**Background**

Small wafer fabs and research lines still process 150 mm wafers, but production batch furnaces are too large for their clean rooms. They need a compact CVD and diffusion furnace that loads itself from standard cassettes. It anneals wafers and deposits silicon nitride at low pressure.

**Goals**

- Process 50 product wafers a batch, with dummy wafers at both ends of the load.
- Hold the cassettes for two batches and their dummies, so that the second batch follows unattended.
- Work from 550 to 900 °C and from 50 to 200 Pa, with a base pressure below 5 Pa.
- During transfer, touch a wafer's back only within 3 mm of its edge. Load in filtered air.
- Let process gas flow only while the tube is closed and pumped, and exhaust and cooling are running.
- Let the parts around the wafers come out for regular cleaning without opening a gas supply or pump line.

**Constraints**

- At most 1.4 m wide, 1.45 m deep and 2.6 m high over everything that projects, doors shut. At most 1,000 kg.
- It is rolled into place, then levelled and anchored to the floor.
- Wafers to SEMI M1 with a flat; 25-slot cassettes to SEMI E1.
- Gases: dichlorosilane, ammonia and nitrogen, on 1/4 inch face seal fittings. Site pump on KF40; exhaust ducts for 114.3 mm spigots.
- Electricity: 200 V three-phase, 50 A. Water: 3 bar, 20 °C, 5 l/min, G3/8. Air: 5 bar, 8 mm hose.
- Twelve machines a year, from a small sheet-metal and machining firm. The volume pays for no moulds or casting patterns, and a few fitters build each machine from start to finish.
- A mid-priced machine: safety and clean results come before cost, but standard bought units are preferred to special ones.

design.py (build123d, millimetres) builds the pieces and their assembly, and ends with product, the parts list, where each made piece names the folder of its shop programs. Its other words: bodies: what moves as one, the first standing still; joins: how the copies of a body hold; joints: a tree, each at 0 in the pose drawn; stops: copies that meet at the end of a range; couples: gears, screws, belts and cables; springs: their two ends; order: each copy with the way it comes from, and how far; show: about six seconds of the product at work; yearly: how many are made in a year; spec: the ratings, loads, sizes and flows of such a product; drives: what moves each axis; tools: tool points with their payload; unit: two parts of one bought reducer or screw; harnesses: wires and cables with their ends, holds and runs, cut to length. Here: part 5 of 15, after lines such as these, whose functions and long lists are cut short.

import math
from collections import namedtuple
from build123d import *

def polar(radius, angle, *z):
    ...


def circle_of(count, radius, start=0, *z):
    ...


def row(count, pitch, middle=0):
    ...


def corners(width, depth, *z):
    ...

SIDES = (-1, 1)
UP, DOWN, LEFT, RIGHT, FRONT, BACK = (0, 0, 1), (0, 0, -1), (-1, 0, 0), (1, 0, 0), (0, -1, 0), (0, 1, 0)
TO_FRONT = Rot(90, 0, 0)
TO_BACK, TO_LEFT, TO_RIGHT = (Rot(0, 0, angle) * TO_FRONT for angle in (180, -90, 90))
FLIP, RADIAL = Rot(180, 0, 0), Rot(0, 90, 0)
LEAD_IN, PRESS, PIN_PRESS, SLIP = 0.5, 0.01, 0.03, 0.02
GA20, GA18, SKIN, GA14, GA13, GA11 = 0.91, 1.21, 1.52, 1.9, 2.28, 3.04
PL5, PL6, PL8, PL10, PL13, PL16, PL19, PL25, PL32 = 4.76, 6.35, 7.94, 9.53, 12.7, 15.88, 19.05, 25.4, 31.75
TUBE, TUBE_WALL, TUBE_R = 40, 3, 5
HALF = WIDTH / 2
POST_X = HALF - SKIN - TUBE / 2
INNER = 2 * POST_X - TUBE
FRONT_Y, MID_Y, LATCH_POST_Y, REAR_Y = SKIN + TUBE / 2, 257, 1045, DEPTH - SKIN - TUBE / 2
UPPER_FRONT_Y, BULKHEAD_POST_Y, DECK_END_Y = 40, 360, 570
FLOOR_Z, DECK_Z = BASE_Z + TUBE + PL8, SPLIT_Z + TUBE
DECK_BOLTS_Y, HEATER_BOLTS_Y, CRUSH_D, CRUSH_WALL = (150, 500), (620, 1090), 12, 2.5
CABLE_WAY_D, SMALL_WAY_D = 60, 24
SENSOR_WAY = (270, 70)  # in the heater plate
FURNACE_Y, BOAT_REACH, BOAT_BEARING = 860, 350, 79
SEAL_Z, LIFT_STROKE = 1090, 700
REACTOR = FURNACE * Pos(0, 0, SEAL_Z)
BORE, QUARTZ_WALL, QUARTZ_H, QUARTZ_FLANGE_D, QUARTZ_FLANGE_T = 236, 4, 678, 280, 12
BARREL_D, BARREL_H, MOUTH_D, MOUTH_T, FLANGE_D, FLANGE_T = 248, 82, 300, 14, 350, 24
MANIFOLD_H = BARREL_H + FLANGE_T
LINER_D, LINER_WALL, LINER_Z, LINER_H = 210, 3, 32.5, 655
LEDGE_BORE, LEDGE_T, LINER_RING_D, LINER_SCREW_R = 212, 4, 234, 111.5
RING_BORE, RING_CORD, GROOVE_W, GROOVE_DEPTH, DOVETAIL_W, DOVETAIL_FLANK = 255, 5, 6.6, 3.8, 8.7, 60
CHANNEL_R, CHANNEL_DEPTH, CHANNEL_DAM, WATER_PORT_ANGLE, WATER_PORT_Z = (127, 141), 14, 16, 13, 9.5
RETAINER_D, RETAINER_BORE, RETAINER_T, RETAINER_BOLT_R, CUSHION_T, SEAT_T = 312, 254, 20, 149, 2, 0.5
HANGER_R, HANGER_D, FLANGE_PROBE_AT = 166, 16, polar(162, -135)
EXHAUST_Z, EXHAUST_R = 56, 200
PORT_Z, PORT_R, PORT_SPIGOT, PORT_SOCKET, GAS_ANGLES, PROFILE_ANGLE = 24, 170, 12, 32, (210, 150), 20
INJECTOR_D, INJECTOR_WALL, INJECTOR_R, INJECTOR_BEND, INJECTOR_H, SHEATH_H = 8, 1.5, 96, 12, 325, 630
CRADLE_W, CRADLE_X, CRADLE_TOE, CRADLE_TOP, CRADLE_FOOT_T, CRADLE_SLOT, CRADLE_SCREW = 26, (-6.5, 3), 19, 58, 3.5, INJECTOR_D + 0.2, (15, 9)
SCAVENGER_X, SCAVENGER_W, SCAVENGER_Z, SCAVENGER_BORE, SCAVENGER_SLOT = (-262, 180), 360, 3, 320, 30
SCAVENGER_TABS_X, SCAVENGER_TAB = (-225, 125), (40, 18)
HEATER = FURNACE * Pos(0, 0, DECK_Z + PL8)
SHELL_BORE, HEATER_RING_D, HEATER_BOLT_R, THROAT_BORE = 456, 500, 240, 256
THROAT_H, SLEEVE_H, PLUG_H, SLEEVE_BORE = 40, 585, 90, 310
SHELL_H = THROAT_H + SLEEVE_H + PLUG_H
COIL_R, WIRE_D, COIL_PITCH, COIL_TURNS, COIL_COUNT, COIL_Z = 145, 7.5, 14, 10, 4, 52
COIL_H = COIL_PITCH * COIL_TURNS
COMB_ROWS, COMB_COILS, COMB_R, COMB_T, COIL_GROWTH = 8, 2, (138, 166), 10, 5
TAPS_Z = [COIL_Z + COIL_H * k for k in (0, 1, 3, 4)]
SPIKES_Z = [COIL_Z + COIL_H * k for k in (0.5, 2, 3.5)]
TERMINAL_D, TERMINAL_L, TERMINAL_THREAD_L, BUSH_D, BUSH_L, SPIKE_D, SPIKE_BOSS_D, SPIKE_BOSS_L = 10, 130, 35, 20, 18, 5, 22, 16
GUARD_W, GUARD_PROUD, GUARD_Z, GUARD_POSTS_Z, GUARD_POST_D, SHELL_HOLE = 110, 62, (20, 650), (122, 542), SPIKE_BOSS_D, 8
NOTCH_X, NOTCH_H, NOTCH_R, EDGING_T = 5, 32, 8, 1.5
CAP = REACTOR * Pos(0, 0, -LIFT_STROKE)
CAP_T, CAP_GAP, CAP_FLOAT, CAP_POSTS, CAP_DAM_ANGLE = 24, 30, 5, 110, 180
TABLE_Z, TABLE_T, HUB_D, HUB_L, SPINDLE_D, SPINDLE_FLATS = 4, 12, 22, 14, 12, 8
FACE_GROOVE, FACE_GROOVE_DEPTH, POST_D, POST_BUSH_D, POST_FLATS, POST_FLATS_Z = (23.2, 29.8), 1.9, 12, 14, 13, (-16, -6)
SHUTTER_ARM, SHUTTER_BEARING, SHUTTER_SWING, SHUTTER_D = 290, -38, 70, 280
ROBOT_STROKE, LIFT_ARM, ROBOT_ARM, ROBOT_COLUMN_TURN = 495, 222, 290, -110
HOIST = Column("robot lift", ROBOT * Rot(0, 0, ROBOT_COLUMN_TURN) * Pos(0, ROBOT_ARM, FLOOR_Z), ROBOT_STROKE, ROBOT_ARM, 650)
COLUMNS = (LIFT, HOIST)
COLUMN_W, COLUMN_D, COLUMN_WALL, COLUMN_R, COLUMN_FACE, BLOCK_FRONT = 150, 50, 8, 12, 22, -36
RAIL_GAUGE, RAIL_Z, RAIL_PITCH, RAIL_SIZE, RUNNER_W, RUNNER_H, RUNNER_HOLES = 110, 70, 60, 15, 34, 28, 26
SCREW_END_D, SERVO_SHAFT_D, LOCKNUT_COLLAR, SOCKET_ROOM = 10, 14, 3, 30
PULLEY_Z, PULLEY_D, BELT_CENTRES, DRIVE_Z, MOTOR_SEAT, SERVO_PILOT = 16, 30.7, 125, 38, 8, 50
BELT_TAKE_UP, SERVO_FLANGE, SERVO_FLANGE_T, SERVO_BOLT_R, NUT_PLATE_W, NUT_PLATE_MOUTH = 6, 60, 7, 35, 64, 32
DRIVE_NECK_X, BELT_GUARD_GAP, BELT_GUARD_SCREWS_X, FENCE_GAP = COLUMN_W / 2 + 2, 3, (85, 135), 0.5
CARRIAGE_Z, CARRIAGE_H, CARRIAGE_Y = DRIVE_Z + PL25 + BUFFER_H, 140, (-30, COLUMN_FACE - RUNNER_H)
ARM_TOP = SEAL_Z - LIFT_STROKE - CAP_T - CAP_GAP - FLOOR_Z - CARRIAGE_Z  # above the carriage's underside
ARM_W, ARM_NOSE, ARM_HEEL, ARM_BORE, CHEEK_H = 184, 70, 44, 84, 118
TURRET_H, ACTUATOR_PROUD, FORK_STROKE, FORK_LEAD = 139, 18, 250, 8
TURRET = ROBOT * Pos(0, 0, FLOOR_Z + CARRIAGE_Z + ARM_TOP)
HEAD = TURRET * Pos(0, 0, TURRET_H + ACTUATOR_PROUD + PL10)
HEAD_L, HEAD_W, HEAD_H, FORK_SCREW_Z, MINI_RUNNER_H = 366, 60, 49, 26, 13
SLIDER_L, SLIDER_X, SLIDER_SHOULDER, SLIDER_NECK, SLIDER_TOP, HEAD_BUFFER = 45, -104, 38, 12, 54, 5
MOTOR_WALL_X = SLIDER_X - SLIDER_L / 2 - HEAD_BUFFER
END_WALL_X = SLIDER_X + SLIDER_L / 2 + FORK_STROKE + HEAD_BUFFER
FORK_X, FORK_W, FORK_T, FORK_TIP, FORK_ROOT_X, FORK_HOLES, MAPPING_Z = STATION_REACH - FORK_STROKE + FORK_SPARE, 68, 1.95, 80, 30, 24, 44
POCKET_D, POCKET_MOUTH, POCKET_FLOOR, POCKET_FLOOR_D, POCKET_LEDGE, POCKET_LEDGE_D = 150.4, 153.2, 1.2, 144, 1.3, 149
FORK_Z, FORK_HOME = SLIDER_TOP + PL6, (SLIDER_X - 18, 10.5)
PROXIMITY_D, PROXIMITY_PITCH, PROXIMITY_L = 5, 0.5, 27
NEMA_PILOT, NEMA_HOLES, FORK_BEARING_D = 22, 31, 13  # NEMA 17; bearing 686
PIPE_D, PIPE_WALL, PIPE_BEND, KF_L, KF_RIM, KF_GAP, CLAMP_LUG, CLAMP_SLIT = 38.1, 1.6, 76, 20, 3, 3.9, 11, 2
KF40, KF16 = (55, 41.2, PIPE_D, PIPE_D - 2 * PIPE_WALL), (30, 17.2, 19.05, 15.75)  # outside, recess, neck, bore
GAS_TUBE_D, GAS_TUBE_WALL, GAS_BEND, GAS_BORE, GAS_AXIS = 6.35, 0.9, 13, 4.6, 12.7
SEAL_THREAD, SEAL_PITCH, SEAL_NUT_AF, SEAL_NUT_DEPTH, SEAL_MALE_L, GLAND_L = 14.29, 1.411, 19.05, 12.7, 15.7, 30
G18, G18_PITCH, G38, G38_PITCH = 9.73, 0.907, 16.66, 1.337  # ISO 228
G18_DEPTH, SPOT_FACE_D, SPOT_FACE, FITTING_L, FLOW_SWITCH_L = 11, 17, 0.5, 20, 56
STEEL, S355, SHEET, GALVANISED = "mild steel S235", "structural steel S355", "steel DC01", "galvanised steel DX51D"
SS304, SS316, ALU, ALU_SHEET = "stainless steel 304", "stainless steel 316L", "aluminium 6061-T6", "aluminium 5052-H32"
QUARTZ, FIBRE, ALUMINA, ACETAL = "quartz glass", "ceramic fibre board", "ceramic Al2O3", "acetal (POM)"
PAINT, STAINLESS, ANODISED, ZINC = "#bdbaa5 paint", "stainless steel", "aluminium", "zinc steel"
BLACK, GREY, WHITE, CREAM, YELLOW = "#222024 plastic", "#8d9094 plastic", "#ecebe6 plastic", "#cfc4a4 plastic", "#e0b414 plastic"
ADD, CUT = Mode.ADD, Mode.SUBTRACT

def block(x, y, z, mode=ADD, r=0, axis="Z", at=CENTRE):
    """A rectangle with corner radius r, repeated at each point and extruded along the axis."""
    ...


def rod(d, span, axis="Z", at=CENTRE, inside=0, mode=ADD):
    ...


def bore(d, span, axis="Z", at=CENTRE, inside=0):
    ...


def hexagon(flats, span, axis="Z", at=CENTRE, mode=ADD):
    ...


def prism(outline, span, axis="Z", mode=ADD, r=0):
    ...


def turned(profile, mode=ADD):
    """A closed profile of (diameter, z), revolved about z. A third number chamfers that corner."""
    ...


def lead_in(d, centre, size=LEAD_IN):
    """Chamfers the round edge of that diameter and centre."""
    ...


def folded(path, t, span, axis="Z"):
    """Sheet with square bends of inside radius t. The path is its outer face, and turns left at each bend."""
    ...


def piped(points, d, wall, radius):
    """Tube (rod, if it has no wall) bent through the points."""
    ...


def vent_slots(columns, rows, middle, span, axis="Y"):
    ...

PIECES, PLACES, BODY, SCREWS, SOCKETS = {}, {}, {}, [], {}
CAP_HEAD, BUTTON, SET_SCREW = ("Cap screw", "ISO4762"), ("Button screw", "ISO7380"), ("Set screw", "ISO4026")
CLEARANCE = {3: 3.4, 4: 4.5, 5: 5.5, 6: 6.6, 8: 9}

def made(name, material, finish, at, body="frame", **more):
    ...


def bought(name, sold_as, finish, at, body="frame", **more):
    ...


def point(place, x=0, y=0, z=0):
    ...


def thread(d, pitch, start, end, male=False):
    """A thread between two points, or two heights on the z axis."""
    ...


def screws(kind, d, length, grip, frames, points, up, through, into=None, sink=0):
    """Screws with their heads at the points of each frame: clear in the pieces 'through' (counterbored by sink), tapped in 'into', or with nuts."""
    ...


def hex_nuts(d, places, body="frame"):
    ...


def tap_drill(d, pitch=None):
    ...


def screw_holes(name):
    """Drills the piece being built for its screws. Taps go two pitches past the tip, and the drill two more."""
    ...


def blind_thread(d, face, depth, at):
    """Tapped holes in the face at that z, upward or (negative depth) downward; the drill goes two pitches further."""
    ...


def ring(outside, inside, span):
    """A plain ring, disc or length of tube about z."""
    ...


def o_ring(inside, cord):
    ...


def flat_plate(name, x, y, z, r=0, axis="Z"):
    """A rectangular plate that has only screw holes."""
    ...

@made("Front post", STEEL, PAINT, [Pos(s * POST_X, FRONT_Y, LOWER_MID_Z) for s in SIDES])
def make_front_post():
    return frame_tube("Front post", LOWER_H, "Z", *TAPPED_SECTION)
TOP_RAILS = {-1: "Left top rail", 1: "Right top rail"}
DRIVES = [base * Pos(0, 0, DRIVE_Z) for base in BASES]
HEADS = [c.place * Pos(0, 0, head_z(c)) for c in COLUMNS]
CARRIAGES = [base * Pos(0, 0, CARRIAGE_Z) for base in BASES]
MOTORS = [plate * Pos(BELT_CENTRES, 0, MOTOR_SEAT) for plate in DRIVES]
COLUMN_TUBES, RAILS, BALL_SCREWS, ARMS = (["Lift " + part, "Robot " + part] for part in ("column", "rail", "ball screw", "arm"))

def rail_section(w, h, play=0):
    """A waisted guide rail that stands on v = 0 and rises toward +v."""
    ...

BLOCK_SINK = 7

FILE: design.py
RAIL_SCREWS = [screws(CAP_HEAD, 4, 16, 9.7, PLACES[rail], [(0, -9.7, z) for z in row(c.rail // RAIL_PITCH + 1, RAIL_PITCH)], FRONT, [rail], tube, 5.3)
               for c, rail, tube in zip(COLUMNS, RAILS, COLUMN_TUBES)]
DRIVE_SCREWS, HEAD_SCREWS = ([screws(CAP_HEAD, 6, 60, COLUMN_FACE - BLOCK_FRONT - BLOCK_SINK, frame,
                                     [(s * x, BLOCK_FRONT + BLOCK_SINK, thick / 2) for s in SIDES for x in xs],
                                     FRONT, [name], tube, BLOCK_SINK) for frame, tube in zip(frames, COLUMN_TUBES)]
                             for name, frames, thick, xs in (("Drive plate", DRIVES, PL25, (30, 60)), ("Head block", HEADS, PL19, (60,))))
BEARING_CAP_SCREWS = screws(BUTTON, 4, 10, GA11, PLACES["Bearing cap"], corners(29, 29, GA11), UP, ["Bearing cap"], "Drive plate")
BALL_NUT_SCREWS = screws(CAP_HEAD, 5, 20, 10, CARRIAGES, [polar(19, a, -10) for a in (30, 150, 210, 330)], DOWN, ["Ball nut"], "Carriage")
RUNNER_SCREWS = screws(CAP_HEAD, 4, 20, 15.5, PLACES["Runner"], [(x, -RUNNER_H - 15.5, z) for x, z in corners(RUNNER_HOLES, RUNNER_HOLES)], FRONT,
                       ["Carriage"], "Runner", 8.5)
CHEEK_SCREWS = [[screws(BUTTON, 8, 25, PL13, carriage, [(s * (COLUMN_W / 2 + PL13), sum(CARRIAGE_Y) / 2, z) for z in (11, 105)], (s, 0, 0), [cheek],
                        "Carriage") for s in SIDES]
                for carriage, cheek in zip(CARRIAGES, ("Lift cheek", "Robot cheek"))]
ARM_SCREWS = [screws(CAP_HEAD, 6, 25, PL16, PLACES[cheek], [(0, y, ARM_TOP) for y in (-60, -50 - c.arm / 2, -40 - c.arm)], UP, [arm], cheek)
              for c, arm, cheek in zip(COLUMNS, ARMS, ("Lift cheek", "Robot cheek"))]
COVER_SCREWS = [[screws(BUTTON, 4, 10, GA13, frame, [(x, BLOCK_FRONT - GA13, PL19 / 2) for x in row(2, 36)], FRONT, [cover], name)
                 for frame, name in ((plate, "Drive plate"), (head, "Head block"))]
                for plate, head, cover in zip(DRIVES, HEADS, ("Lift cover", "Robot cover"))]
BELT_GUARD_SCREWS = screws(BUTTON, 3, 8, GA18, DRIVES, [(x, BLOCK_FRONT - GA18, MOTOR_SEAT / 2) for x in BELT_GUARD_SCREWS_X], FRONT,
                           ["Belt guard"], "Drive plate")
SERVO_SCREWS = screws(CAP_HEAD, 5, 20, SERVO_FLANGE_T + MOTOR_SEAT, MOTORS, circle_of(4, SERVO_BOLT_R, 45, SERVO_FLANGE_T), UP,
                      ["Servo case"], "Motor nut plate")
PULLEY_SCREWS = [screws(SET_SCREW, 4, 8, 0, PLACES[name], [(0, -7.5 - shaft / 2, 16)], FRONT, [], name)
                 for name, shaft in (("Screw pulley", SCREW_END_D), ("Motor pulley", SERVO_SHAFT_D))]


# ================================================================ Robot head
ACTUATOR = "servo actuator 200 V 30 W with 50:1 strain wave gear, crossed roller bearing and absolute encoder"
FORK_DRIVE, GUIDE_12 = "stepper 42 mm, 24 V 20 W, with ball screw 8 x 8 and nut", "miniature linear guide size 12, stainless"
ACTUATOR_AT, SLIDER, FORK = TURRET * Pos(0, 0, TURRET_H), HEAD * Pos(SLIDER_X, 0, 0), HEAD * Pos(FORK_X, 0, FORK_Z)
FORK_MOTOR = HEAD * Pos(MOTOR_WALL_X - PL10, 0, FORK_SCREW_Z) * RADIAL
FORK_BEARING = HEAD * Pos(END_WALL_X, 0, FORK_SCREW_Z) * RADIAL


@made("Turret", ALU, ANODISED, TURRET, HOIST.name)
def make_turret():
    spigot = ARM_BORE - 0.2
    with BuildPart() as p:
        turned([(78, -4, LEAD_IN), (spigot, -4, LEAD_IN), (spigot, 0), (124, 0, 1), (124, 10, 1), (90, 10), (90, TURRET_H, 1), (56.1, TURRET_H, LEAD_IN),
                (56.1, TURRET_H - 14), (78, TURRET_H - 14)])
        screw_holes("Turret")
    return p.part


@bought("Turn actuator", ACTUATOR, BLACK, ACTUATOR_AT, HOIST.name, grams=850)
def make_turn_actuator():
    with BuildPart() as p:
        turned([(0, -100), (44, -100), (44, -60), (56, -60), (56, 0), (80, 0), (80, 8), (44.1, 8), (44.1, -12), (0, -12)])
        screw_holes("Turn actuator")
    return p.part


@bought("Turn output", ACTUATOR, "steel", ACTUATOR_AT, "robot head", grams=250)
def make_turn_output():
    with BuildPart() as p:
        rod(44, (-12, ACTUATOR_PROUD))
        rod(12, (ACTUATOR_PROUD, ACTUATOR_PROUD + 2))  # pilot
        screw_holes("Turn output")
    return p.part


@made("Slide base", ALU, ANODISED, HEAD, "robot head")
def make_slide_base():
    with BuildPart() as p:
        block(HEAD_L, HEAD_W, (-PL10, 0))
        bore(12.1, (-PL10, 0))  # for the actuator's pilot
        bore(PROXIMITY_D, (-PL10, 0), at=[FORK_HOME])  # tapped M5 x 0.5
        screw_holes("Slide base")
    return p.part


@made("Motor wall", ALU, ANODISED, HEAD * Pos(MOTOR_WALL_X - PL10 / 2, 0, 0), "robot head")
def make_motor_wall():
    with BuildPart() as p:
        block(PL10, HEAD_W, (0, HEAD_H - 1))
        bore(NEMA_PILOT + 0.1, PL10, "X", [(0, FORK_SCREW_Z)])
        screw_holes("Motor wall")
    return p.part


@made("End wall", ALU, ANODISED, HEAD * Pos(END_WALL_X + PL10 / 2, 0, 0), "robot head")
def make_end_wall():
    with BuildPart() as p:
        block(PL10, HEAD_W, (0, HEAD_H - 1))
        bore(FORK_BEARING_D - PRESS, (-PL10 / 2, 5 - PL10 / 2), "X", [(0, FORK_SCREW_Z)])
        lead_in(FORK_BEARING_D - PRESS, (-PL10 / 2, 0, FORK_SCREW_Z))
        bore(10, PL10, "X", [(0, FORK_SCREW_Z)])
        screw_holes("End wall")
    return p.part


@bought("Fork rail", GUIDE_12, STAINLESS, HEAD * Pos(SLIDER_X + FORK_STROKE / 2, 0, 0), "robot head", grams=190)
def make_fork_rail():
    with BuildPart() as p:
        prism(rail_section(12, 8), FORK_STROKE + SLIDER_L, "X")
        screw_holes("Fork rail")
    return p.part


@bought("Fork runner", GUIDE_12, STAINLESS, SLIDER, "fork", grams=54)
def make_fork_runner():
    with BuildPart() as p:
        block(SLIDER_L, 27, (3, MINI_RUNNER_H))
        prism(rail_section(12, 8, 0.03), SLIDER_L, "X", CUT)
        screw_holes("Fork runner")
    return p.part


@bought("Fork motor", FORK_DRIVE, BLACK, FORK_MOTOR, "robot head", grams=300)
def make_fork_motor(name="Fork motor", length=40):
    with BuildPart() as p:
        block(42, 42, (-length, 0))
        chamfer(p.edges().filter_by(Axis.Z), 3)
        rod(NEMA_PILOT, (0, 2))
        bore(8.1, (-20, 2))
        screw_holes(name)
    return p.part


@bought("Fork screw", FORK_DRIVE, "steel", FORK_MOTOR, "fork screw", grams=130)
def make_fork_screw():
    end = END_WALL_X - MOTOR_WALL_X + PL10
    with BuildPart() as p:
        turned([(0, -20), (8, -20), (8, end), (6 + PRESS / 2, end), (6 + PRESS / 2, end + 6), (0, end + 6)])
    return p.part


@bought("Fork nut", FORK_DRIVE, "steel", SLIDER * Pos(-SLIDER_L / 2, 0, FORK_SCREW_Z) * RADIAL, "fork", grams=25)
def make_fork_nut():
    with BuildPart() as p:
        block(16, 29, (-3, 0), r=3)
        rod(14, (0, 22))
        bore(8.1, (-3, 22))
        screw_holes("Fork nut")
    return p.part


@bought("Fork bearing outer", "BEARING 686", "steel", FORK_BEARING, "robot head")
def make_fork_bearing_outer():
    return ring(FORK_BEARING_D, 8.6, (0, 5))


@bought("Fork bearing inner", "BEARING 686", "steel", FORK_BEARING, "fork screw")
def make_fork_bearing_inner():
    return ring(8.2, 6, (0, 5))


@bought("Bumper", "FOOT 8x5", "black rubber", [HEAD * Pos(x, 0, 43) * Rot(0, 90 * s, 0) for x, s in zip((MOTOR_WALL_X, END_WALL_X), SIDES)], "robot head")
def make_bumper():
    return ring(8, 0, (-HEAD_BUFFER, 0))


@made("Slider", ALU, ANODISED, SLIDER, "fork")
def make_slider():
    with BuildPart() as p:
        block(SLIDER_L, 32, (MINI_RUNNER_H, SLIDER_SHOULDER))
        block(SLIDER_L, SLIDER_NECK, (SLIDER_SHOULDER, SLIDER_TOP))
        bore(14.1, (-SLIDER_L / 2, 1), "X", [(0, FORK_SCREW_Z)])
        bore(10, SLIDER_L, "X", [(0, FORK_SCREW_Z)])
        screw_holes("Slider")
    return p.part


@made("Head cover", ALU_SHEET, ANODISED, HEAD, "robot head")
def make_head_cover():
    y, top = HEAD_W / 2 + GA18, HEAD_H + GA18
    with BuildPart() as p:
        folded([(y, -PL10), (y, top), (-y, top), (-y, -PL10)], GA18, HEAD_L, "X")
        block((MOTOR_WALL_X + 1, END_WALL_X - 1), 15, (HEAD_H, top), CUT, r=2)
        block((-HEAD_L, 22 - HEAD_L / 2), (-y, GA18 - y), (-2 * PL10, FORK_SCREW_Z + 8), CUT, r=4, axis="Y")  # for the motor's lead
        screw_holes("Head cover")
    return p.part


@made("Wrist", ALU, ANODISED, SLIDER * Pos(0, 0, SLIDER_TOP), "fork")
def make_wrist():
    seat = tuple(row(2, 40, FORK_ROOT_X - SLIDER_X))
    with BuildPart() as p:
        block((-SLIDER_L / 2, seat[1]), 40, (0, PL8), r=5)
        block(seat, 40, (PL6, PL8), CUT)  # the fork butts on this step
        bore(3, (0, PL6), at=[(FORK_ROOT_X - SLIDER_X + x, y) for x, y in corners(FORK_HOLES, FORK_HOLES)])  # tapped M3
        screw_holes("Wrist")
    return p.part


@made("Fork", ALUMINA, "white ceramic", FORK, "fork")
def make_fork():
    """The wafer slides down the pocket's polished slope, and lies centred on a ledge under its rim."""
    root = FORK_ROOT_X - FORK_X
    half = [(root - 20, 20), (root + 22, 20), (root + 40, FORK_W / 2), (FORK_TIP, FORK_W / 2), (FORK_TIP, 14), (-10, 14)]
    with BuildPart() as p:
        prism(half + [(x, -y) for x, y in half[::-1]], (0, FORK_T), r=5)
        turned([(0, POCKET_FLOOR), (POCKET_FLOOR_D, POCKET_FLOOR), (POCKET_LEDGE_D, POCKET_LEDGE), (POCKET_D, POCKET_LEDGE), (POCKET_MOUTH, FORK_T),
                (0, FORK_T)], CUT)
        screw_holes("Fork")
    return p.part


@made("Fork clamp", "PEEK", "#b9a98c plastic", HEAD * Pos(FORK_ROOT_X, 0, FORK_Z + FORK_T), "fork")
def make_fork_clamp():
    return flat_plate("Fork clamp", 38, 38, (0, GA11), 4)


@bought("Mapping sensor", "reflective laser wafer mapping sensor 24 V 1 W", BLACK, HEAD * Pos(END_WALL_X + PL10, 0, MAPPING_Z), "robot head", grams=30)
def make_mapping_sensor():
    with BuildPart() as p:
        block((0, 12), 44, 14, r=2, axis="X")
        bore(6, (11, 12), "X", [(y, 0) for y in row(2, 12)])
        screw_holes("Mapping sensor")
    return p.part


WALLS = ("Motor wall", "End wall")
TURRET_SCREWS = screws(CAP_HEAD, 6, 25, 10, TURRET * Rot(0, 0, ROBOT_COLUMN_TURN), circle_of(4, 54, 45, 10), UP, ["Turret"], "Robot arm")
ACTUATOR_SCREWS = screws(CAP_HEAD, 4, 16, 8, ACTUATOR_AT, circle_of(4, 34, 45, 8), UP, ["Turn actuator"], "Turret")
OUTPUT_SCREWS = screws(CAP_HEAD, 4, 12, PL10 - 4.5, HEAD, circle_of(4, 17, 45, -4.5), UP, ["Slide base"], "Turn output", 4.5)
FORK_RAIL_SCREWS = screws(CAP_HEAD, 3, 8, 3.5, PLACES["Fork rail"], [(x, 0, 3.5) for x in (-125, -50, 0, 50, 125)], UP, ["Fork rail"], "Slide base", 4.5)
WALL_SCREWS = [screws(CAP_HEAD, 4, 16, PL10, PLACES[wall], [(0, y, -PL10) for y in row(2, 48)], DOWN, ["Slide base"], wall) for wall in WALLS]
FORK_MOTOR_SCREWS = screws(CAP_HEAD, 3, 10, 6, FORK_MOTOR, corners(NEMA_HOLES, NEMA_HOLES, 6), UP, ["Motor wall"], "Fork motor", PL10 - 6)
FORK_NUT_SCREWS = screws(BUTTON, 3, 8, 3, PLACES["Fork nut"], [(0, y, -3) for y in row(2, 22)], DOWN, ["Fork nut"], "Slider")
SLIDER_SCREWS = screws(CAP_HEAD, 3, 25, 21.5, SLIDER, corners(20, 20, MINI_RUNNER_H + 21.5), UP, ["Slider"], "Fork runner", 3.5)
HEAD_COVER_SCREWS = [screws(BUTTON, 3, 6, GA18, PLACES[wall], [(0, s * (HEAD_W / 2 + GA18), FORK_SCREW_Z)], (0, s, 0), ["Head cover"], wall)
                     for wall in WALLS for s in SIDES]
WRIST_SCREWS = screws(BUTTON, 4, 16, PL8, PLACES["Wrist"], [(x, 0, PL8) for x in row(2, 28)], UP, ["Wrist"], "Slider")
FORK_SCREWS = screws(CAP_HEAD, 3, 10, GA11 + FORK_T, PLACES["Fork clamp"], corners(FORK_HOLES, FORK_HOLES, GA11), UP, ["Fork clamp", "Fork"], "Wrist")
MAPPING_SCREWS = screws(CAP_HEAD, 3, 16, 12, PLACES["Mapping sensor"], [(12, y, 0) for y in row(2, 34)], RIGHT, ["Mapping sensor"], "End wall")


@bought("Travel sensor", "inductive proximity switch, flat, 24 V", YELLOW,
        [c.place * Pos(-COLUMN_W / 2, COLUMN_FACE, CARRIAGE_Z + z) for c in COLUMNS for z in (4, c.stroke + 111)], grams=25)
def make_travel_sensor():
    return flat_plate("Travel sensor", (-10, 0), (2 - RUNNER_H, 36), 16, 2, "X")  # it senses the cheek's edge


SENSOR_SCREWS = [screws(CAP_HEAD, 3, 16, 10, PLACES["Travel sensor"][2 * k:2 * k + 2], [(-10, y, 0) for y in (14, 30)], LEFT, ["Travel sensor"], tube)
                 for k, tube in enumerate(COLUMN_TUBES)]


# ================================================================ Heater
SHELL_R = SHELL_BORE / 2
SLEEVE_Z = PL5 + THROAT_H
COIL_START = HEATER * Rot(0, 0, 180)
COMB_ANGLES = [360 * (k + 0.5) / COMB_ROWS for k in range(COMB_ROWS)]

TAPS = [COIL_START * Pos(0, 0, z) * RADIAL for z in TAPS_Z]
SPIKES = [HEATER * Pos(SHELL_R, 0, z) * RADIAL for z in SPIKES_Z]
EYES_AT = [(0, s * HEATER_BOLT_R) for s in SIDES]


@made("Heater plate", SS304, STAINLESS, HEATER)
def make_heater_plate():
    with BuildPart() as p:
        block(2 * POST_X + TUBE - 3, (DECK_END_Y - FURNACE_Y, REAR_Y - TUBE / 2 - 1 - FURNACE_Y), (-PL8, 0), r=4)
        bore(THROAT_BORE, (-PL8, 0))
        bore(16.2, (-PL8, 0), at=[polar(SHUTTER_ARM, SHUTTER_BEARING)])
        bore(8, (-PL8, 0), at=corners(560, 480))  # tapped M8 for lifting eyes
        bore(SMALL_WAY_D, (-PL8, 0), at=[SENSOR_WAY])
        tie_bridges("Heater plate")
        screw_holes("Heater plate")
    return p.part


@bought("Plate grommet", f"flanged silicone cable bush {SMALL_WAY_D} x 10", "black rubber", HEATER * Pos(SENSOR_WAY), material="silicone", grams=4)
def make_plate_grommet():
    """Dropped in from above and bedded in silicone adhesive; it covers both edges of the hole."""
    with BuildPart() as p:
        turned([(18, -10), (SMALL_WAY_D, -10, 1), (SMALL_WAY_D, 0), (30, 0), (30, 2.5), (18, 2.5, 1)])
    return p.part


@made("Heater foot ring", SS304, STAINLESS, HEATER)
def make_heater_foot_ring():
    with BuildPart() as p:
        rod(HEATER_RING_D, (0, PL5), inside=SLEEVE_BORE)
        screw_holes("Heater foot ring")
    return p.part


@made("Heater shell", SS304, STAINLESS, HEATER * Pos(0, 0, PL5))
def make_heater_shell():
    with BuildPart() as p:
        rod(SHELL_BORE + 2 * GA18, (0, SHELL_H), inside=SHELL_BORE)
        bore(BUSH_D + 0.4, (-HEATER_RING_D, 0), "X", [(0, z - PL5) for z in TAPS_Z])
        bore(SHELL_HOLE, (-HEATER_RING_D, 0), "X", [(0, z - PL5) for z in GUARD_POSTS_Z])  # for plug welds
        bore(SHELL_HOLE, (0, HEATER_RING_D), "X", [(0, z - PL5) for z in SPIKES_Z])
    return p.part


@made("Heater top ring", SS304, STAINLESS, HEATER * Pos(0, 0, SHELL_H + PL5 - PL10))
def make_heater_top_ring():
    with BuildPart() as p:
        rod(HEATER_RING_D + 6, (0, PL10), inside=SHELL_BORE + 2 * GA18 + 0.2)
        bore(8, (0, PL10), at=EYES_AT)  # tapped M8
        screw_holes("Heater top ring")
    return p.part


@made("Heater lid", SS304, STAINLESS, HEATER * Pos(0, 0, SHELL_H + PL5))
def make_heater_lid():
    with BuildPart() as p:
        rod(HEATER_RING_D + 6, (0, SKIN))
        bore(CLEARANCE[8], (0, SKIN), at=EYES_AT)
        screw_holes("Heater lid")
    return p.part

@bought("Eye bolt", "lifting eye bolt M8, DIN 580", STAINLESS, [PLACES["Heater lid"][0] * Pos(*at, SKIN) for at in EYES_AT], grams=55,
        threads=[thread(8, 1.25, 0, -13, True)])
def make_eye_bolt():
    with BuildPart() as p:
        turned([(0, -13), (8, -13), (8, 0), (20, 0), (18, 6), (0, 6)])
        rod(36, 8, "Y", [(0, 19)], 20)
    return p.part


@made("Throat insulation", FIBRE, "white ceramic", HEATER * Pos(0, 0, PL5))
def make_throat_insulation():
    return ring(SHELL_BORE - 0.4, THROAT_BORE, (0, THROAT_H))


@made("Insulation sleeve", FIBRE, "white ceramic", HEATER * Pos(0, 0, SLEEVE_Z))
def make_insulation_sleeve():
    with BuildPart() as p:
        with BuildSketch():
            Circle(SHELL_R - 0.2)
            Circle(SLEEVE_BORE / 2, mode=CUT)
            with PolarLocations(sum(COMB_R) / 2, COMB_ROWS, COMB_ANGLES[0]):
                Rectangle(COMB_R[1] - COMB_R[0] + 0.2, COMB_T + 0.2, mode=CUT)
        extrude(amount=SLEEVE_H)
        taps = [(0, z - SLEEVE_Z) for z in TAPS_Z]
        bore(TERMINAL_D + 0.5, (-SHELL_R, 0), "X", taps)
        bore(SPIKE_D + 0.5, (0, SHELL_R), "X", [(0, z - SLEEVE_Z) for z in SPIKES_Z])
    return p.part


@made("Top plug", FIBRE, "white ceramic", HEATER * Pos(0, 0, SLEEVE_Z + SLEEVE_H))
def make_top_plug():
    return ring(SHELL_BORE - 0.4, 0, (0, PLUG_H))


@made("Element coil", "kanthal FeCrAl", "steel", [COIL_START * Pos(0, 0, COIL_Z + k * COIL_H) for k in range(COIL_COUNT)])
def make_element_coil():
    with BuildPart() as p:
        with BuildLine() as path:
            for turn in range(COIL_TURNS):
                Helix(COIL_PITCH, COIL_PITCH, COIL_R, center=(0, 0, turn * COIL_PITCH))
        with BuildSketch(Plane((COIL_R, 0, 0), z_dir=(0, math.tau * COIL_R, COIL_PITCH))):
            Circle(WIRE_D / 2)
        sweep(path=path.wire(), is_frenet=True)
    return p.part


def comb_places(angles):
    return [COIL_START * Rot(0, 0, a) * Pos(COIL_R, 0, COIL_Z + COIL_PITCH * (a / 360 - 0.5) + COIL_H * (k + COMB_COILS / 2))
            for a in angles for k in range(0, COIL_COUNT, COMB_COILS)]


@made("Spacer comb", ALUMINA, "white ceramic", comb_places(COMB_ANGLES[1:-1]))
def make_spacer_comb(room=COIL_GROWTH):
    """Keeps the turns apart. The hot coil grows into the depth of its slots."""
    inner, outer = (r - COIL_R for r in COMB_R)
    with BuildPart() as p:
        with BuildSketch(Plane.XZ):
            with Locations(((inner + outer) / 2, 0)):
                Rectangle(outer - inner, COMB_COILS * COIL_H - 1)
            with Locations(*[(inner, z) for z in row(COMB_COILS * COIL_TURNS, COIL_PITCH)]):
                SlotCenterToCenter(2 * (room - inner), WIRE_D + 0.5, mode=CUT)
        extrude(amount=COMB_T / 2, both=True)
    return p.part


@made("Anchor comb", ALUMINA, "white ceramic", comb_places([COMB_ANGLES[0], COMB_ANGLES[-1]]))
def make_anchor_comb():
    """Holds the coil on either side of the terminals, so that it grows away from them."""
    return make_spacer_comb(0)


@made("Element terminal", "kanthal FeCrAl", "steel", [tap * Pos(0, 0, COIL_R) for tap in TAPS],
      threads=[thread(TERMINAL_D, 1.5, TERMINAL_L, TERMINAL_L - TERMINAL_THREAD_L, True)])
def make_element_terminal():
    with BuildPart() as p:
        rod(TERMINAL_D, (0, TERMINAL_L))
        chamfer(p.edges().sort_by(Axis.Z)[-1], 1)
        bore(WIRE_D + 0.2, TERMINAL_D + 2, "Y")  # saddle on the wire
    return p.part


@made("Terminal bush", "ceramic steatite", "white ceramic", [tap * Pos(0, 0, SHELL_R + GA18) for tap in TAPS])
def make_terminal_bush():
    with BuildPart() as p:
        turned([(TERMINAL_D + 0.3, -GA18), (BUSH_D, -GA18), (BUSH_D, 0), (BUSH_D + 8, 0), (BUSH_D + 8, 8), (BUSH_D, 10), (BUSH_D, BUSH_L),
                (TERMINAL_D + 0.3, BUSH_L)])
    return p.part


@made("Thermocouple boss", SS304, STAINLESS, SPIKES)
def make_thermocouple_boss():
    return ring(SPIKE_BOSS_D, 10, (GA18, SPIKE_BOSS_L))  # tapped M10 x 1


@bought("Spike thermocouple", "duplex type R thermocouple in a 5 mm alumina sheath, M10 x 1", "white ceramic",
        [spike * Pos(0, 0, SPIKE_BOSS_L) for spike in SPIKES],
        grams=70, threads=[thread(10, 1, 0, -10, True)])
def make_spike_thermocouple():
    with BuildPart() as p:
        turned([(0, -112), (SPIKE_D, -112), (SPIKE_D, -10), (10, -10), (10, 20), (26, 20), (26, 36), (0, 36)])
        hexagon(14, (0, 7))
    return p.part


@bought("Terminal washer", "ISO7089 M10", STAINLESS, [bush * Pos(0, 0, BUSH_L) for bush in PLACES["Terminal bush"]])
def make_terminal_washer():
    return ring(20, 10.5, (0, 2))


GUARD = HEATER * Pos(-SHELL_R - GUARD_PROUD, 0, 0)


@made("Guard post", SS304, STAINLESS, [GUARD * Pos(0, 0, z) * RADIAL for z in GUARD_POSTS_Z])
def make_guard_post():
    with BuildPart() as p:
        rod(GUARD_POST_D, (0, GUARD_PROUD - GA18))
        screw_holes("Guard post")
    return p.part


@made("Terminal guard", SS304, STAINLESS, GUARD)
def make_terminal_guard():
    """A vented channel over the live terminals, notched for their leads."""
    y = GUARD_W / 2
    with BuildPart() as p:
        folded([(GUARD_PROUD, y), (-GA18, y), (-GA18, -y), (GUARD_PROUD, -y)], GA18, GUARD_Z)
        block((NOTCH_X, 2 * GUARD_PROUD), (-y, 0), NOTCH_H, CUT, r=NOTCH_R, axis="Y", at=[(0, z) for z in TAPS_Z])
        vent_slots(1, 14, (0, sum(GUARD_POSTS_Z) / 2), (-GA18, 0), "X")
        screw_holes("Terminal guard")
    return p.part


@bought("Notch edging", "silicone edge protector for 1.2 mm sheet, 0.13 m", "black rubber",
        [GUARD * Pos(NOTCH_X, (GA18 - GUARD_W) / 2, z) * TO_FRONT for z in TAPS_Z], material="silicone", grams=2)
def make_notch_edging():
    """A channel that lines a notch of the guard, where a heater lead leaves it."""
    mouth, thick = GUARD_PROUD - NOTCH_X, GA18 + 2 * EDGING_T
    with BuildPart() as p:
        block((-2 * EDGING_T, 2 * mouth), NOTCH_H + 4 * EDGING_T, thick, r=NOTCH_R + 2 * EDGING_T)
        block(4 * mouth, 2 * NOTCH_H, GA18, CUT)
        block((0, 2 * mouth), NOTCH_H, GA18, r=NOTCH_R)
        block((EDGING_T, 2 * mouth), NOTCH_H - 2 * EDGING_T, thick, CUT, r=NOTCH_R - EDGING_T)
        block((mouth, 2 * mouth), 2 * NOTCH_H, thick, CUT)
    return p.part


GUARD_SCREWS = screws(BUTTON, 5, 8, GA18, PLACES["Guard post"], [(0, 0, -GA18)], DOWN, ["Terminal guard"], "Guard post")
TERMINAL_NUTS = [hex_nuts(TERMINAL_D, [bush * Pos(0, 0, BUSH_L + out) for bush in PLACES["Terminal bush"]])
                 for out in (2, 13)]  # the cable's lug lies between them
HEATER_PLATE_BOLTS = [screws(CAP_HEAD, 6, 60, PL8 + TUBE + TUBE_WALL, Pos(s * POST_X, 0, DECK_Z + PL8), [(0, y, 0) for y in HEATER_BOLTS_Y], UP,
                             ["Heater plate", TOP_RAILS[s]], "Deck nut bar") for s in SIDES]
HEATER_BOLTS = screws(BUTTON, 6, 12, PL5, HEATER, circle_of(4, HEATER_BOLT_R, 30, PL5), UP, ["Heater foot ring"], "Heater plate")
LID_SCREWS = screws(BUTTON, 5, 8, SKIN, PLACES["Heater lid"], circle_of(4, HEATER_BOLT_R, 45, SKIN), UP, ["Heater lid"], "Heater top ring")


# ================================================================ Reactor
FLANGE = REACTOR * Pos(0, 0, MANIFOLD_H) * Rot(0, 0, 180)
COOLED = [FLANGE, CAP * Rot(0, 0, CAP_DAM_ANGLE)]
TUBE_SEAT = FLANGE * Pos(0, 0, SEAT_T)
PORTS = [REACTOR * Rot(0, 0, a) * Pos(0, 0, PORT_Z) for a in (*GAS_ANGLES, PROFILE_ANGLE)]
PORT_TIPS = [port * Pos(PORT_R, 0, 0) * RADIAL for port in PORTS]
EXHAUST = REACTOR * Pos(-EXHAUST_R, 0, EXHAUST_Z) * TO_LEFT
PORT_L, PORT_AF, PORT_RELIEF, PORT_SEAL_Z, PORT_GROOVE_D, PORT_GROOVE_W = PORT_R - BORE / 2, 16, 2.65, 26, 11.1, 2.65
HANGER_L = DECK_Z - SEAL_Z - MANIFOLD_H
ELECTROPOLISHED = "polished stainless steel"


def kf_root(size):
    """The z at which the 15 degree back of a clamp flange meets its neck."""
    return -KF_RIM - (size[0] - size[2]) / 2 * math.tan(math.radians(15))


def kf_flange(size, length):
    """ISO 2861 clamp flange with its face on z = 0, and a neck toward -z."""
    outside, recess, neck, inside = size
    turned([(inside, -length), (neck, -length), (neck, kf_root(size)), (outside, -KF_RIM), (outside, 0, 0.3), (recess, 0, 0.2), (recess, -2.5), (inside, -2.5)])


def male_seal(tip=0, length=SEAL_MALE_L, flats=15.9):
    """1/4 inch male face seal end that points toward +z: bead, nose, 9/16-18 thread and hexagon."""
    profile = [(0, -length), (SEAL_THREAD, -length), (SEAL_THREAD, -5.8), (12.2, -4.8), (12.2, -0.4), (9.3, -0.4), (8.2, 0), (7.5, 0), (6.4, -0.4), (0, -0.4)]
    turned([(d, tip + z) for d, z in profile])
    hexagon(flats, (tip - length - 6, tip - length))


def female_seal():
    """1/4 inch face seal nut with its gland and gasket: the seal face is z = 0, the mouth toward -z."""
    hexagon(SEAL_NUT_AF, (-SEAL_NUT_DEPTH, 7.9))
    bore(SEAL_THREAD, (-SEAL_NUT_DEPTH, 0))


def male_seal_thread(tip=0, length=SEAL_MALE_L):
    return thread(SEAL_THREAD, SEAL_PITCH, tip - 4.8, tip - length, True)


FEMALE_SEAL_THREAD = thread(SEAL_THREAD, SEAL_PITCH, 0, -SEAL_NUT_DEPTH)


def water_channel(outside, thick):
    """A channel behind the O-ring, with a dam at +x and a G1/8 port either side of the dam."""
    bore(2 * CHANNEL_R[1] + 4, (-thick, GA11 - thick), inside=2 * CHANNEL_R[0] - 4)
    with BuildSketch(Plane.XY.offset(-thick), mode=Mode.PRIVATE) as channel:
        SlotArc(Edge.make_circle(sum(CHANNEL_R) / 2, start_angle=CHANNEL_DAM / 2, end_angle=360 - CHANNEL_DAM / 2), CHANNEL_R[1] - CHANNEL_R[0])
    extrude(channel.sketch, CHANNEL_DEPTH, UP, mode=CUT)
    with Locations(*water_ports(outside, thick)):
        Cylinder(3, outside - sum(CHANNEL_R), mode=CUT)
        Cylinder(G18 / 2, 2 * G18_DEPTH, mode=CUT)
        Cylinder(tap_drill(G18) / 2, 2 * G18_DEPTH + 4, mode=CUT)
        Cylinder(SPOT_FACE_D / 2, 2, align=(Align.CENTER, Align.CENTER, Align.MIN), mode=CUT)


def water_ports(outside, thick):
    return [Rot(0, 0, s * WATER_PORT_ANGLE) * Pos(outside / 2 - SPOT_FACE, 0, WATER_PORT_Z - thick) * RADIAL for s in SIDES]


@made("Manifold", SS316, ELECTROPOLISHED, REACTOR)
def make_manifold():
    with BuildPart() as p:
        turned([(BORE, 0, 1), (MOUTH_D, 0, 1), (MOUTH_D, MOUTH_T, 1), (BARREL_D, MOUTH_T), (BARREL_D, BARREL_H), (BORE, BARREL_H), (BORE, LINER_Z + LEDGE_T),
                (LEDGE_BORE, LINER_Z + LEDGE_T), (LEDGE_BORE, LINER_Z, 1), (BORE, LINER_Z)])
        bore(PIPE_D + 0.1, (-MOUTH_D, 0), "X", [(0, EXHAUST_Z)])
        with Locations(*[REACTOR.inverse() * port * Pos(BARREL_D / 2, 0, 0) * RADIAL for port in PORTS]):
            Cylinder(PORT_SPIGOT / 2 + 0.05, BARREL_D - BORE + 2, mode=CUT)
        screw_holes("Manifold")
    return p.part


@made("Cooled flange", SS316, ELECTROPOLISHED, FLANGE)
def make_cooled_flange():
    with BuildPart() as p:
        turned([(BORE, 0, LEAD_IN), (FLANGE_D, 0, LEAD_IN), (FLANGE_D, -FLANGE_T, LEAD_IN), (BORE, -FLANGE_T)])
        blind_thread(6, -FLANGE_T, 12, [FLANGE_PROBE_AT])
        bore(RING_BORE + 2 * GROOVE_W, (SEAT_T - GROOVE_DEPTH, 0), inside=RING_BORE)
        water_channel(FLANGE_D, FLANGE_T)
        screw_holes("Cooled flange")
    return p.part


@made("Channel cover", SS316, STAINLESS, [part * Pos(0, 0, -FLANGE_T) for part in COOLED], ["frame", "cap"])
def make_channel_cover():
    return ring(2 * CHANNEL_R[1] + 3.8, 2 * CHANNEL_R[0] - 3.8, (0, GA11))


@bought("Flange thermocouple", "screw-in type K thermocouple M6", STAINLESS, FLANGE * Pos(*FLANGE_PROBE_AT, -FLANGE_T) * FLIP, grams=7,
        threads=[thread(6, 1, 0, -9, True)])
def make_flange_thermocouple():
    with BuildPart() as p:
        rod(6, (-9, 14))
        hexagon(10, (0, 5))
    return p.part


@made("Exhaust port", SS316, ELECTROPOLISHED, EXHAUST)
def make_exhaust_port():
    with BuildPart() as p:
        kf_flange(KF40, EXHAUST_R - BORE / 2)
    return p.part


@made("Gas port", SS316, ELECTROPOLISHED, PORT_TIPS, threads=[male_seal_thread(0, SEAL_MALE_L - PORT_RELIEF)])
def make_gas_port():
    """Welded into the manifold; the quartz tube plugs into its inner end through an O-ring."""
    socket, shoulder, barrel = INJECTOR_D + 0.2, 8 - PORT_L, -SEAL_MALE_L - 6
    with BuildPart() as p:
        male_seal(flats=PORT_AF)
        bore(SEAL_THREAD + 1, (-SEAL_MALE_L, PORT_RELIEF - SEAL_MALE_L), inside=12.2)
        turned([(0, -PORT_L), (PORT_SPIGOT, -PORT_L, 0.3), (PORT_SPIGOT, shoulder), (15.5, shoulder), (15.5, barrel), (0, barrel)])
        bore(GAS_BORE, (-PORT_L, 0))
        bore(socket, (-PORT_L, PORT_SOCKET - PORT_L))
        lead_in(socket, (0, 0, -PORT_L))
        bore(PORT_GROOVE_D, tuple(row(2, PORT_GROOVE_W, PORT_SEAL_Z - PORT_L)))
    return p.part


@bought("Injector seal", "ORING 8x2", "black rubber", [tip * Pos(0, 0, PORT_SEAL_Z - PORT_L) for tip in PORT_TIPS], material="rubber FKM")
def make_injector_seal():
    return o_ring(INJECTOR_D, 2)


@bought("Main seal", f"ORING {RING_BORE}x{RING_CORD}", "black rubber", [face * Pos(0, 0, RING_CORD / 2 - GROOVE_DEPTH) for face in (TUBE_SEAT, COOLED[1])],
        ["frame", "cap"], material="rubber FKM")
def make_main_seal():
    return o_ring(RING_BORE, RING_CORD)


def riser(height, leg=BORE / 2 + PORT_SOCKET - INJECTOR_R):
    return [(leg, 0, 0), (0, 0, 0), (0, 0, height)]


RISERS = [port * Pos(INJECTOR_R, 0, 0) for port in PORTS]


@made("Injector", QUARTZ, "clear", RISERS[:2])
def make_injector(height=INJECTOR_H):
    with BuildPart() as p:
        piped(riser(height), INJECTOR_D, INJECTOR_WALL, INJECTOR_BEND)
    return p.part


@made("Thermocouple sheath", QUARTZ, "clear", RISERS[2])
def make_thermocouple_sheath():
    return make_injector(SHEATH_H)


@made("Sheath tip", QUARTZ, "clear", RISERS[2] * Pos(0, 0, SHEATH_H))
def make_sheath_tip():
    return ring(INJECTOR_D, 0, (0, 6))


PROFILE_PROBE = "three-point type R profile thermocouple, platinum sheathed, with 1/4 face seal head"


@bought("Profile head", PROFILE_PROBE, STAINLESS, PORT_TIPS[2], grams=90, threads=[FEMALE_SEAL_THREAD])
def make_profile_head():
    with BuildPart() as p:
        female_seal()
        rod(16, (7.9, 42))
    return p.part


@bought("Profile wire", PROFILE_PROBE, STAINLESS, RISERS[2], grams=10, flexible=True)
def make_profile_wire():
    with BuildPart() as p:
        piped(riser(SHEATH_H - 8, PORT_R - INJECTOR_R), 1.6, 0, INJECTOR_BEND)
    return p.part


@made("Liner", QUARTZ, "clear", REACTOR * Pos(0, 0, LINER_Z))
def make_liner():
    return ring(LINER_D, LINER_D - 2 * LINER_WALL, (0, LINER_H))


@made("Liner ring", SS316, ELECTROPOLISHED, REACTOR * Pos(0, 0, LINER_Z))
def make_liner_ring():
    """Screwed under the manifold's ledge. The liner stands on it, and comes down with it through the mouth for cleaning."""
    with BuildPart() as p:
        rod(LINER_RING_D, (-GA11, 0), inside=LINER_D - 2 * LINER_WALL)
        bore(INJECTOR_D + 2, (-GA11, 0), at=[polar(INJECTOR_R + 3.2, a) for a in (*GAS_ANGLES, PROFILE_ANGLE)])  # room for the risers' bends
        screw_holes("Liner ring")
    return p.part


CRADLE_FOOT = (LINER_Z - GA11 - PORT_Z - CRADLE_FOOT_T, LINER_Z - GA11 - PORT_Z)


@made("Riser cradle", SS316, ELECTROPOLISHED, RISERS)
def make_riser_cradle():
    """Its slot keeps a quartz riser upright, and the slot's floor keeps the riser's leg in the port and away from the boat."""
    (inner, outer), (sole, instep) = CRADLE_X, CRADLE_FOOT
    with BuildPart() as p:
        prism([(inner, sole), (CRADLE_TOE, sole), (CRADLE_TOE, instep), (outer, instep), (outer, CRADLE_TOP), (inner, CRADLE_TOP)], CRADLE_W, "Y")
        block((-CRADLE_SLOT / 2, CRADLE_TOE), CRADLE_SLOT, (sole, CRADLE_TOP), CUT)
        screw_holes("Riser cradle")
    return p.part


@made("Flange seat", "PTFE", WHITE, FLANGE)
def make_flange_seat():
    """Lies inside the O-ring, under the tube's wall, and keeps the quartz off the steel."""
    return ring(RING_BORE - 1, BORE + 1, (0, SEAT_T))


@made("Tube flange", QUARTZ, "clear", TUBE_SEAT)
def make_tube_flange():
    return ring(QUARTZ_FLANGE_D, BORE, (0, QUARTZ_FLANGE_T))


@made("Process tube", QUARTZ, "clear", TUBE_SEAT * Pos(0, 0, QUARTZ_FLANGE_T))
def make_process_tube():
    inner, outer = BORE / 2, BORE / 2 + QUARTZ_WALL
    spring = QUARTZ_H - outer
    with BuildPart() as p:
        with BuildSketch(Plane.XZ):
            with BuildLine():
                Polyline((inner, spring), (inner, 0), (outer, 0), (outer, spring))
                CenterArc((0, spring), outer, 0, 90)
                CenterArc((0, spring), inner, 0, 90)
                Line((0, spring + inner), (0, QUARTZ_H))
            make_face()
        revolve(axis=Axis.Z)
    return p.part


@bought("Flange cushion", "silicone sponge strip 13 x 3, 0.85 m", "#b5502e rubber", TUBE_SEAT * Pos(0, 0, QUARTZ_FLANGE_T), material="silicone", grams=14)
def make_flange_cushion():
    return ring(QUARTZ_FLANGE_D + 1, RETAINER_BORE + 1, (0, CUSHION_T))


@made("Tube retainer", SS304, STAINLESS, FLANGE)
def make_tube_retainer():
    recess, depth = QUARTZ_FLANGE_D + 1.5, SEAT_T + QUARTZ_FLANGE_T + CUSHION_T
    with BuildPart() as p:
        turned([(recess, 0, 1), (RETAINER_D, 0, LEAD_IN), (RETAINER_D, RETAINER_T, LEAD_IN), (RETAINER_BORE, RETAINER_T, 1),
                (RETAINER_BORE, depth), (recess, depth)])
        screw_holes("Tube retainer")
    return p.part


@made("Manifold hanger", SS304, STAINLESS, [REACTOR * Pos(at) for at in circle_of(3, HANGER_R, 0, MANIFOLD_H)])
def make_manifold_hanger():
    with BuildPart() as p:
        hexagon(HANGER_D, (0, HANGER_L))
        screw_holes("Manifold hanger")
    return p.part


@bought("Throat collar", "sewn silica cloth collar for a 244 mm furnace tube, 1000 C", "white ceramic", FLANGE * Pos(0, 0, RETAINER_T), grams=160)
def make_throat_collar():
    """Closes the gap between tube and heater against draught and fibre dust."""
    return ring(QUARTZ_FLANGE_D, BORE + 2 * QUARTZ_WALL + 0.2, (0, HANGER_L - RETAINER_T))


SCAVENGER, SCAVENGER_H = REACTOR * Pos(0, 0, SCAVENGER_Z), DECK_Z - SEAL_Z - SCAVENGER_Z


def scavenger_trough(t, span):
    y, top = SCAVENGER_W / 2, SCAVENGER_H - 3
    folded([(-y, top), (-y, 0), (y, 0), (y, top)], t, span, "X")


@made("Scavenger", SS304, STAINLESS, SCAVENGER)
def make_scavenger():
    """An exhausted box round the manifold, its seals and its gas joints. It draws the mouth's fumes in through the ring gap in its floor."""
    end, top, wall, (tab_w, tab_l) = SCAVENGER_X[1], SCAVENGER_H - 3, SCAVENGER_W / 2 - GA20, SCAVENGER_TAB
    with BuildPart() as p:
        scavenger_trough(GA20, (SCAVENGER_X[0], end - 2 * GA20))
        folded([(0, 0), (end, 0), (end, top)], GA20, SCAVENGER_W - 4 * GA20, "Y")
        for x in SCAVENGER_TABS_X:
            for s in SIDES:
                folded([(s * (wall + tab_l), SCAVENGER_H), (s * wall, SCAVENGER_H), (s * wall, top - tab_l)][::s], GA20, tuple(row(2, tab_w, x)), "X")
        bore(SCAVENGER_BORE, (0, GA20))
        block((end - GA20, end), SCAVENGER_SLOT, (8, 2 * top), CUT, r=4, axis="X", at=[(end * math.tan(math.radians(PROFILE_ANGLE)), 0)])  # for the probes
        screw_holes("Scavenger")
    return p.part


@made("Scavenger duct", SHEET, PAINT, SCAVENGER)
def make_scavenger_duct():
    """Stands on the plenum, and leads from the scavenger to the slot in the gas compartment's wall."""
    wall, rail = 5 - HALF, 1 - INNER / 2
    with BuildPart() as p:
        scavenger_trough(SKIN, (wall, SCAVENGER_X[0] - 1))
        block((wall, rail), SCAVENGER_W, (SCAVENGER_H - 2 * TUBE - 1, SCAVENGER_H), CUT)
    return p.part


LINER_SCREWS = screws(BUTTON, 4, 8, GA11, PLACES["Liner ring"], circle_of(3, LINER_SCREW_R, 0, -GA11), DOWN, ["Liner ring"], "Manifold")
CRADLE_SCREWS = screws(BUTTON, 3, 6, CRADLE_FOOT_T, RISERS, [(CRADLE_SCREW[0], s * CRADLE_SCREW[1], CRADLE_FOOT[0]) for s in SIDES], DOWN,
                       ["Riser cradle"], "Liner ring")
SCAVENGER_SCREWS = screws(BUTTON, 5, 8, GA20, SCAVENGER, [(x, y, SCAVENGER_H - GA20) for x in SCAVENGER_TABS_X for y in row(2, SCAVENGER_W + SCAVENGER_TAB[1])],
                          DOWN, ["Scavenger"], "Heater plate")
RETAINER_SCREWS = screws(CAP_HEAD, 6, 30, RETAINER_T, FLANGE, circle_of(6, RETAINER_BOLT_R, 30, RETAINER_T), UP, ["Tube retainer"], "Cooled flange")
HANGER_TOP_SCREWS = screws(BUTTON, 6, 16, PL8 - 3.6, PLACES["Manifold hanger"], [(0, 0, HANGER_L + PL8 - 3.6)], UP, ["Heater plate"], "Manifold hanger", 3.6)
HANGER_SCREWS = screws(CAP_HEAD, 8, 35, FLANGE_T, PLACES["Manifold hanger"], [(0, 0, -FLANGE_T)], DOWN, ["Cooled flange"], "Manifold hanger")


# ================================================================ Seal cap, boat drive, pedestal and boat
UNDER_CAP = CAP * Pos(0, 0, -CAP_T)
POSTS_AT = corners(CAP_POSTS, CAP_POSTS)
POST_HOLES = [tuple(point(Rot(0, 0, -CAP_DAM_ANGLE), *at)[:2]) for at in POSTS_AT]
POST_L = CAP_GAP + PL16
FEEDTHROUGH, BOAT_MOTOR = "magnetic-fluid rotary vacuum feedthrough, 12 mm shaft", "stepper gear motor 42 mm, 24 V 15 W, 36:1 planetary, 2 N m"


@made("Seal cap", SS316, ELECTROPOLISHED, COOLED[1], "cap", threads=[thread(8, 1.25, (*at, -CAP_T), (*at, 13 - CAP_T)) for at in POST_HOLES])
def make_seal_cap():
    well, mean, mouth = TABLE_Z - HUB_L - 1, RING_BORE + RING_CORD, DOVETAIL_W - 2 * GROOVE_DEPTH / math.tan(math.radians(DOVETAIL_FLANK))
    with BuildPart() as p:
        turned([(14, -CAP_T), (MOUTH_D, -CAP_T, LEAD_IN), (MOUTH_D, 0, LEAD_IN), (HUB_D + 3, 0, LEAD_IN), (HUB_D + 3, well), (14, well)])
        turned([(mean - DOVETAIL_W, -GROOVE_DEPTH), (mean + DOVETAIL_W, -GROOVE_DEPTH), (mean + mouth, 0),
                (mean - mouth, 0)], CUT)  # keeps the O-ring as the cap opens
        bore(DOVETAIL_W + 0.3, (-GROOVE_DEPTH, 0), at=[(mean / 2, 0)])  # the cutter's way in, which also vents the groove
        water_channel(MOUTH_D, CAP_T)
        bore(FACE_GROOVE[1], (-CAP_T, FACE_GROOVE_DEPTH - CAP_T), inside=FACE_GROOVE[0])  # for the feedthrough's O-ring
        blind_thread(8, -CAP_T, 13, POST_HOLES)
        screw_holes("Seal cap")
    return p.part
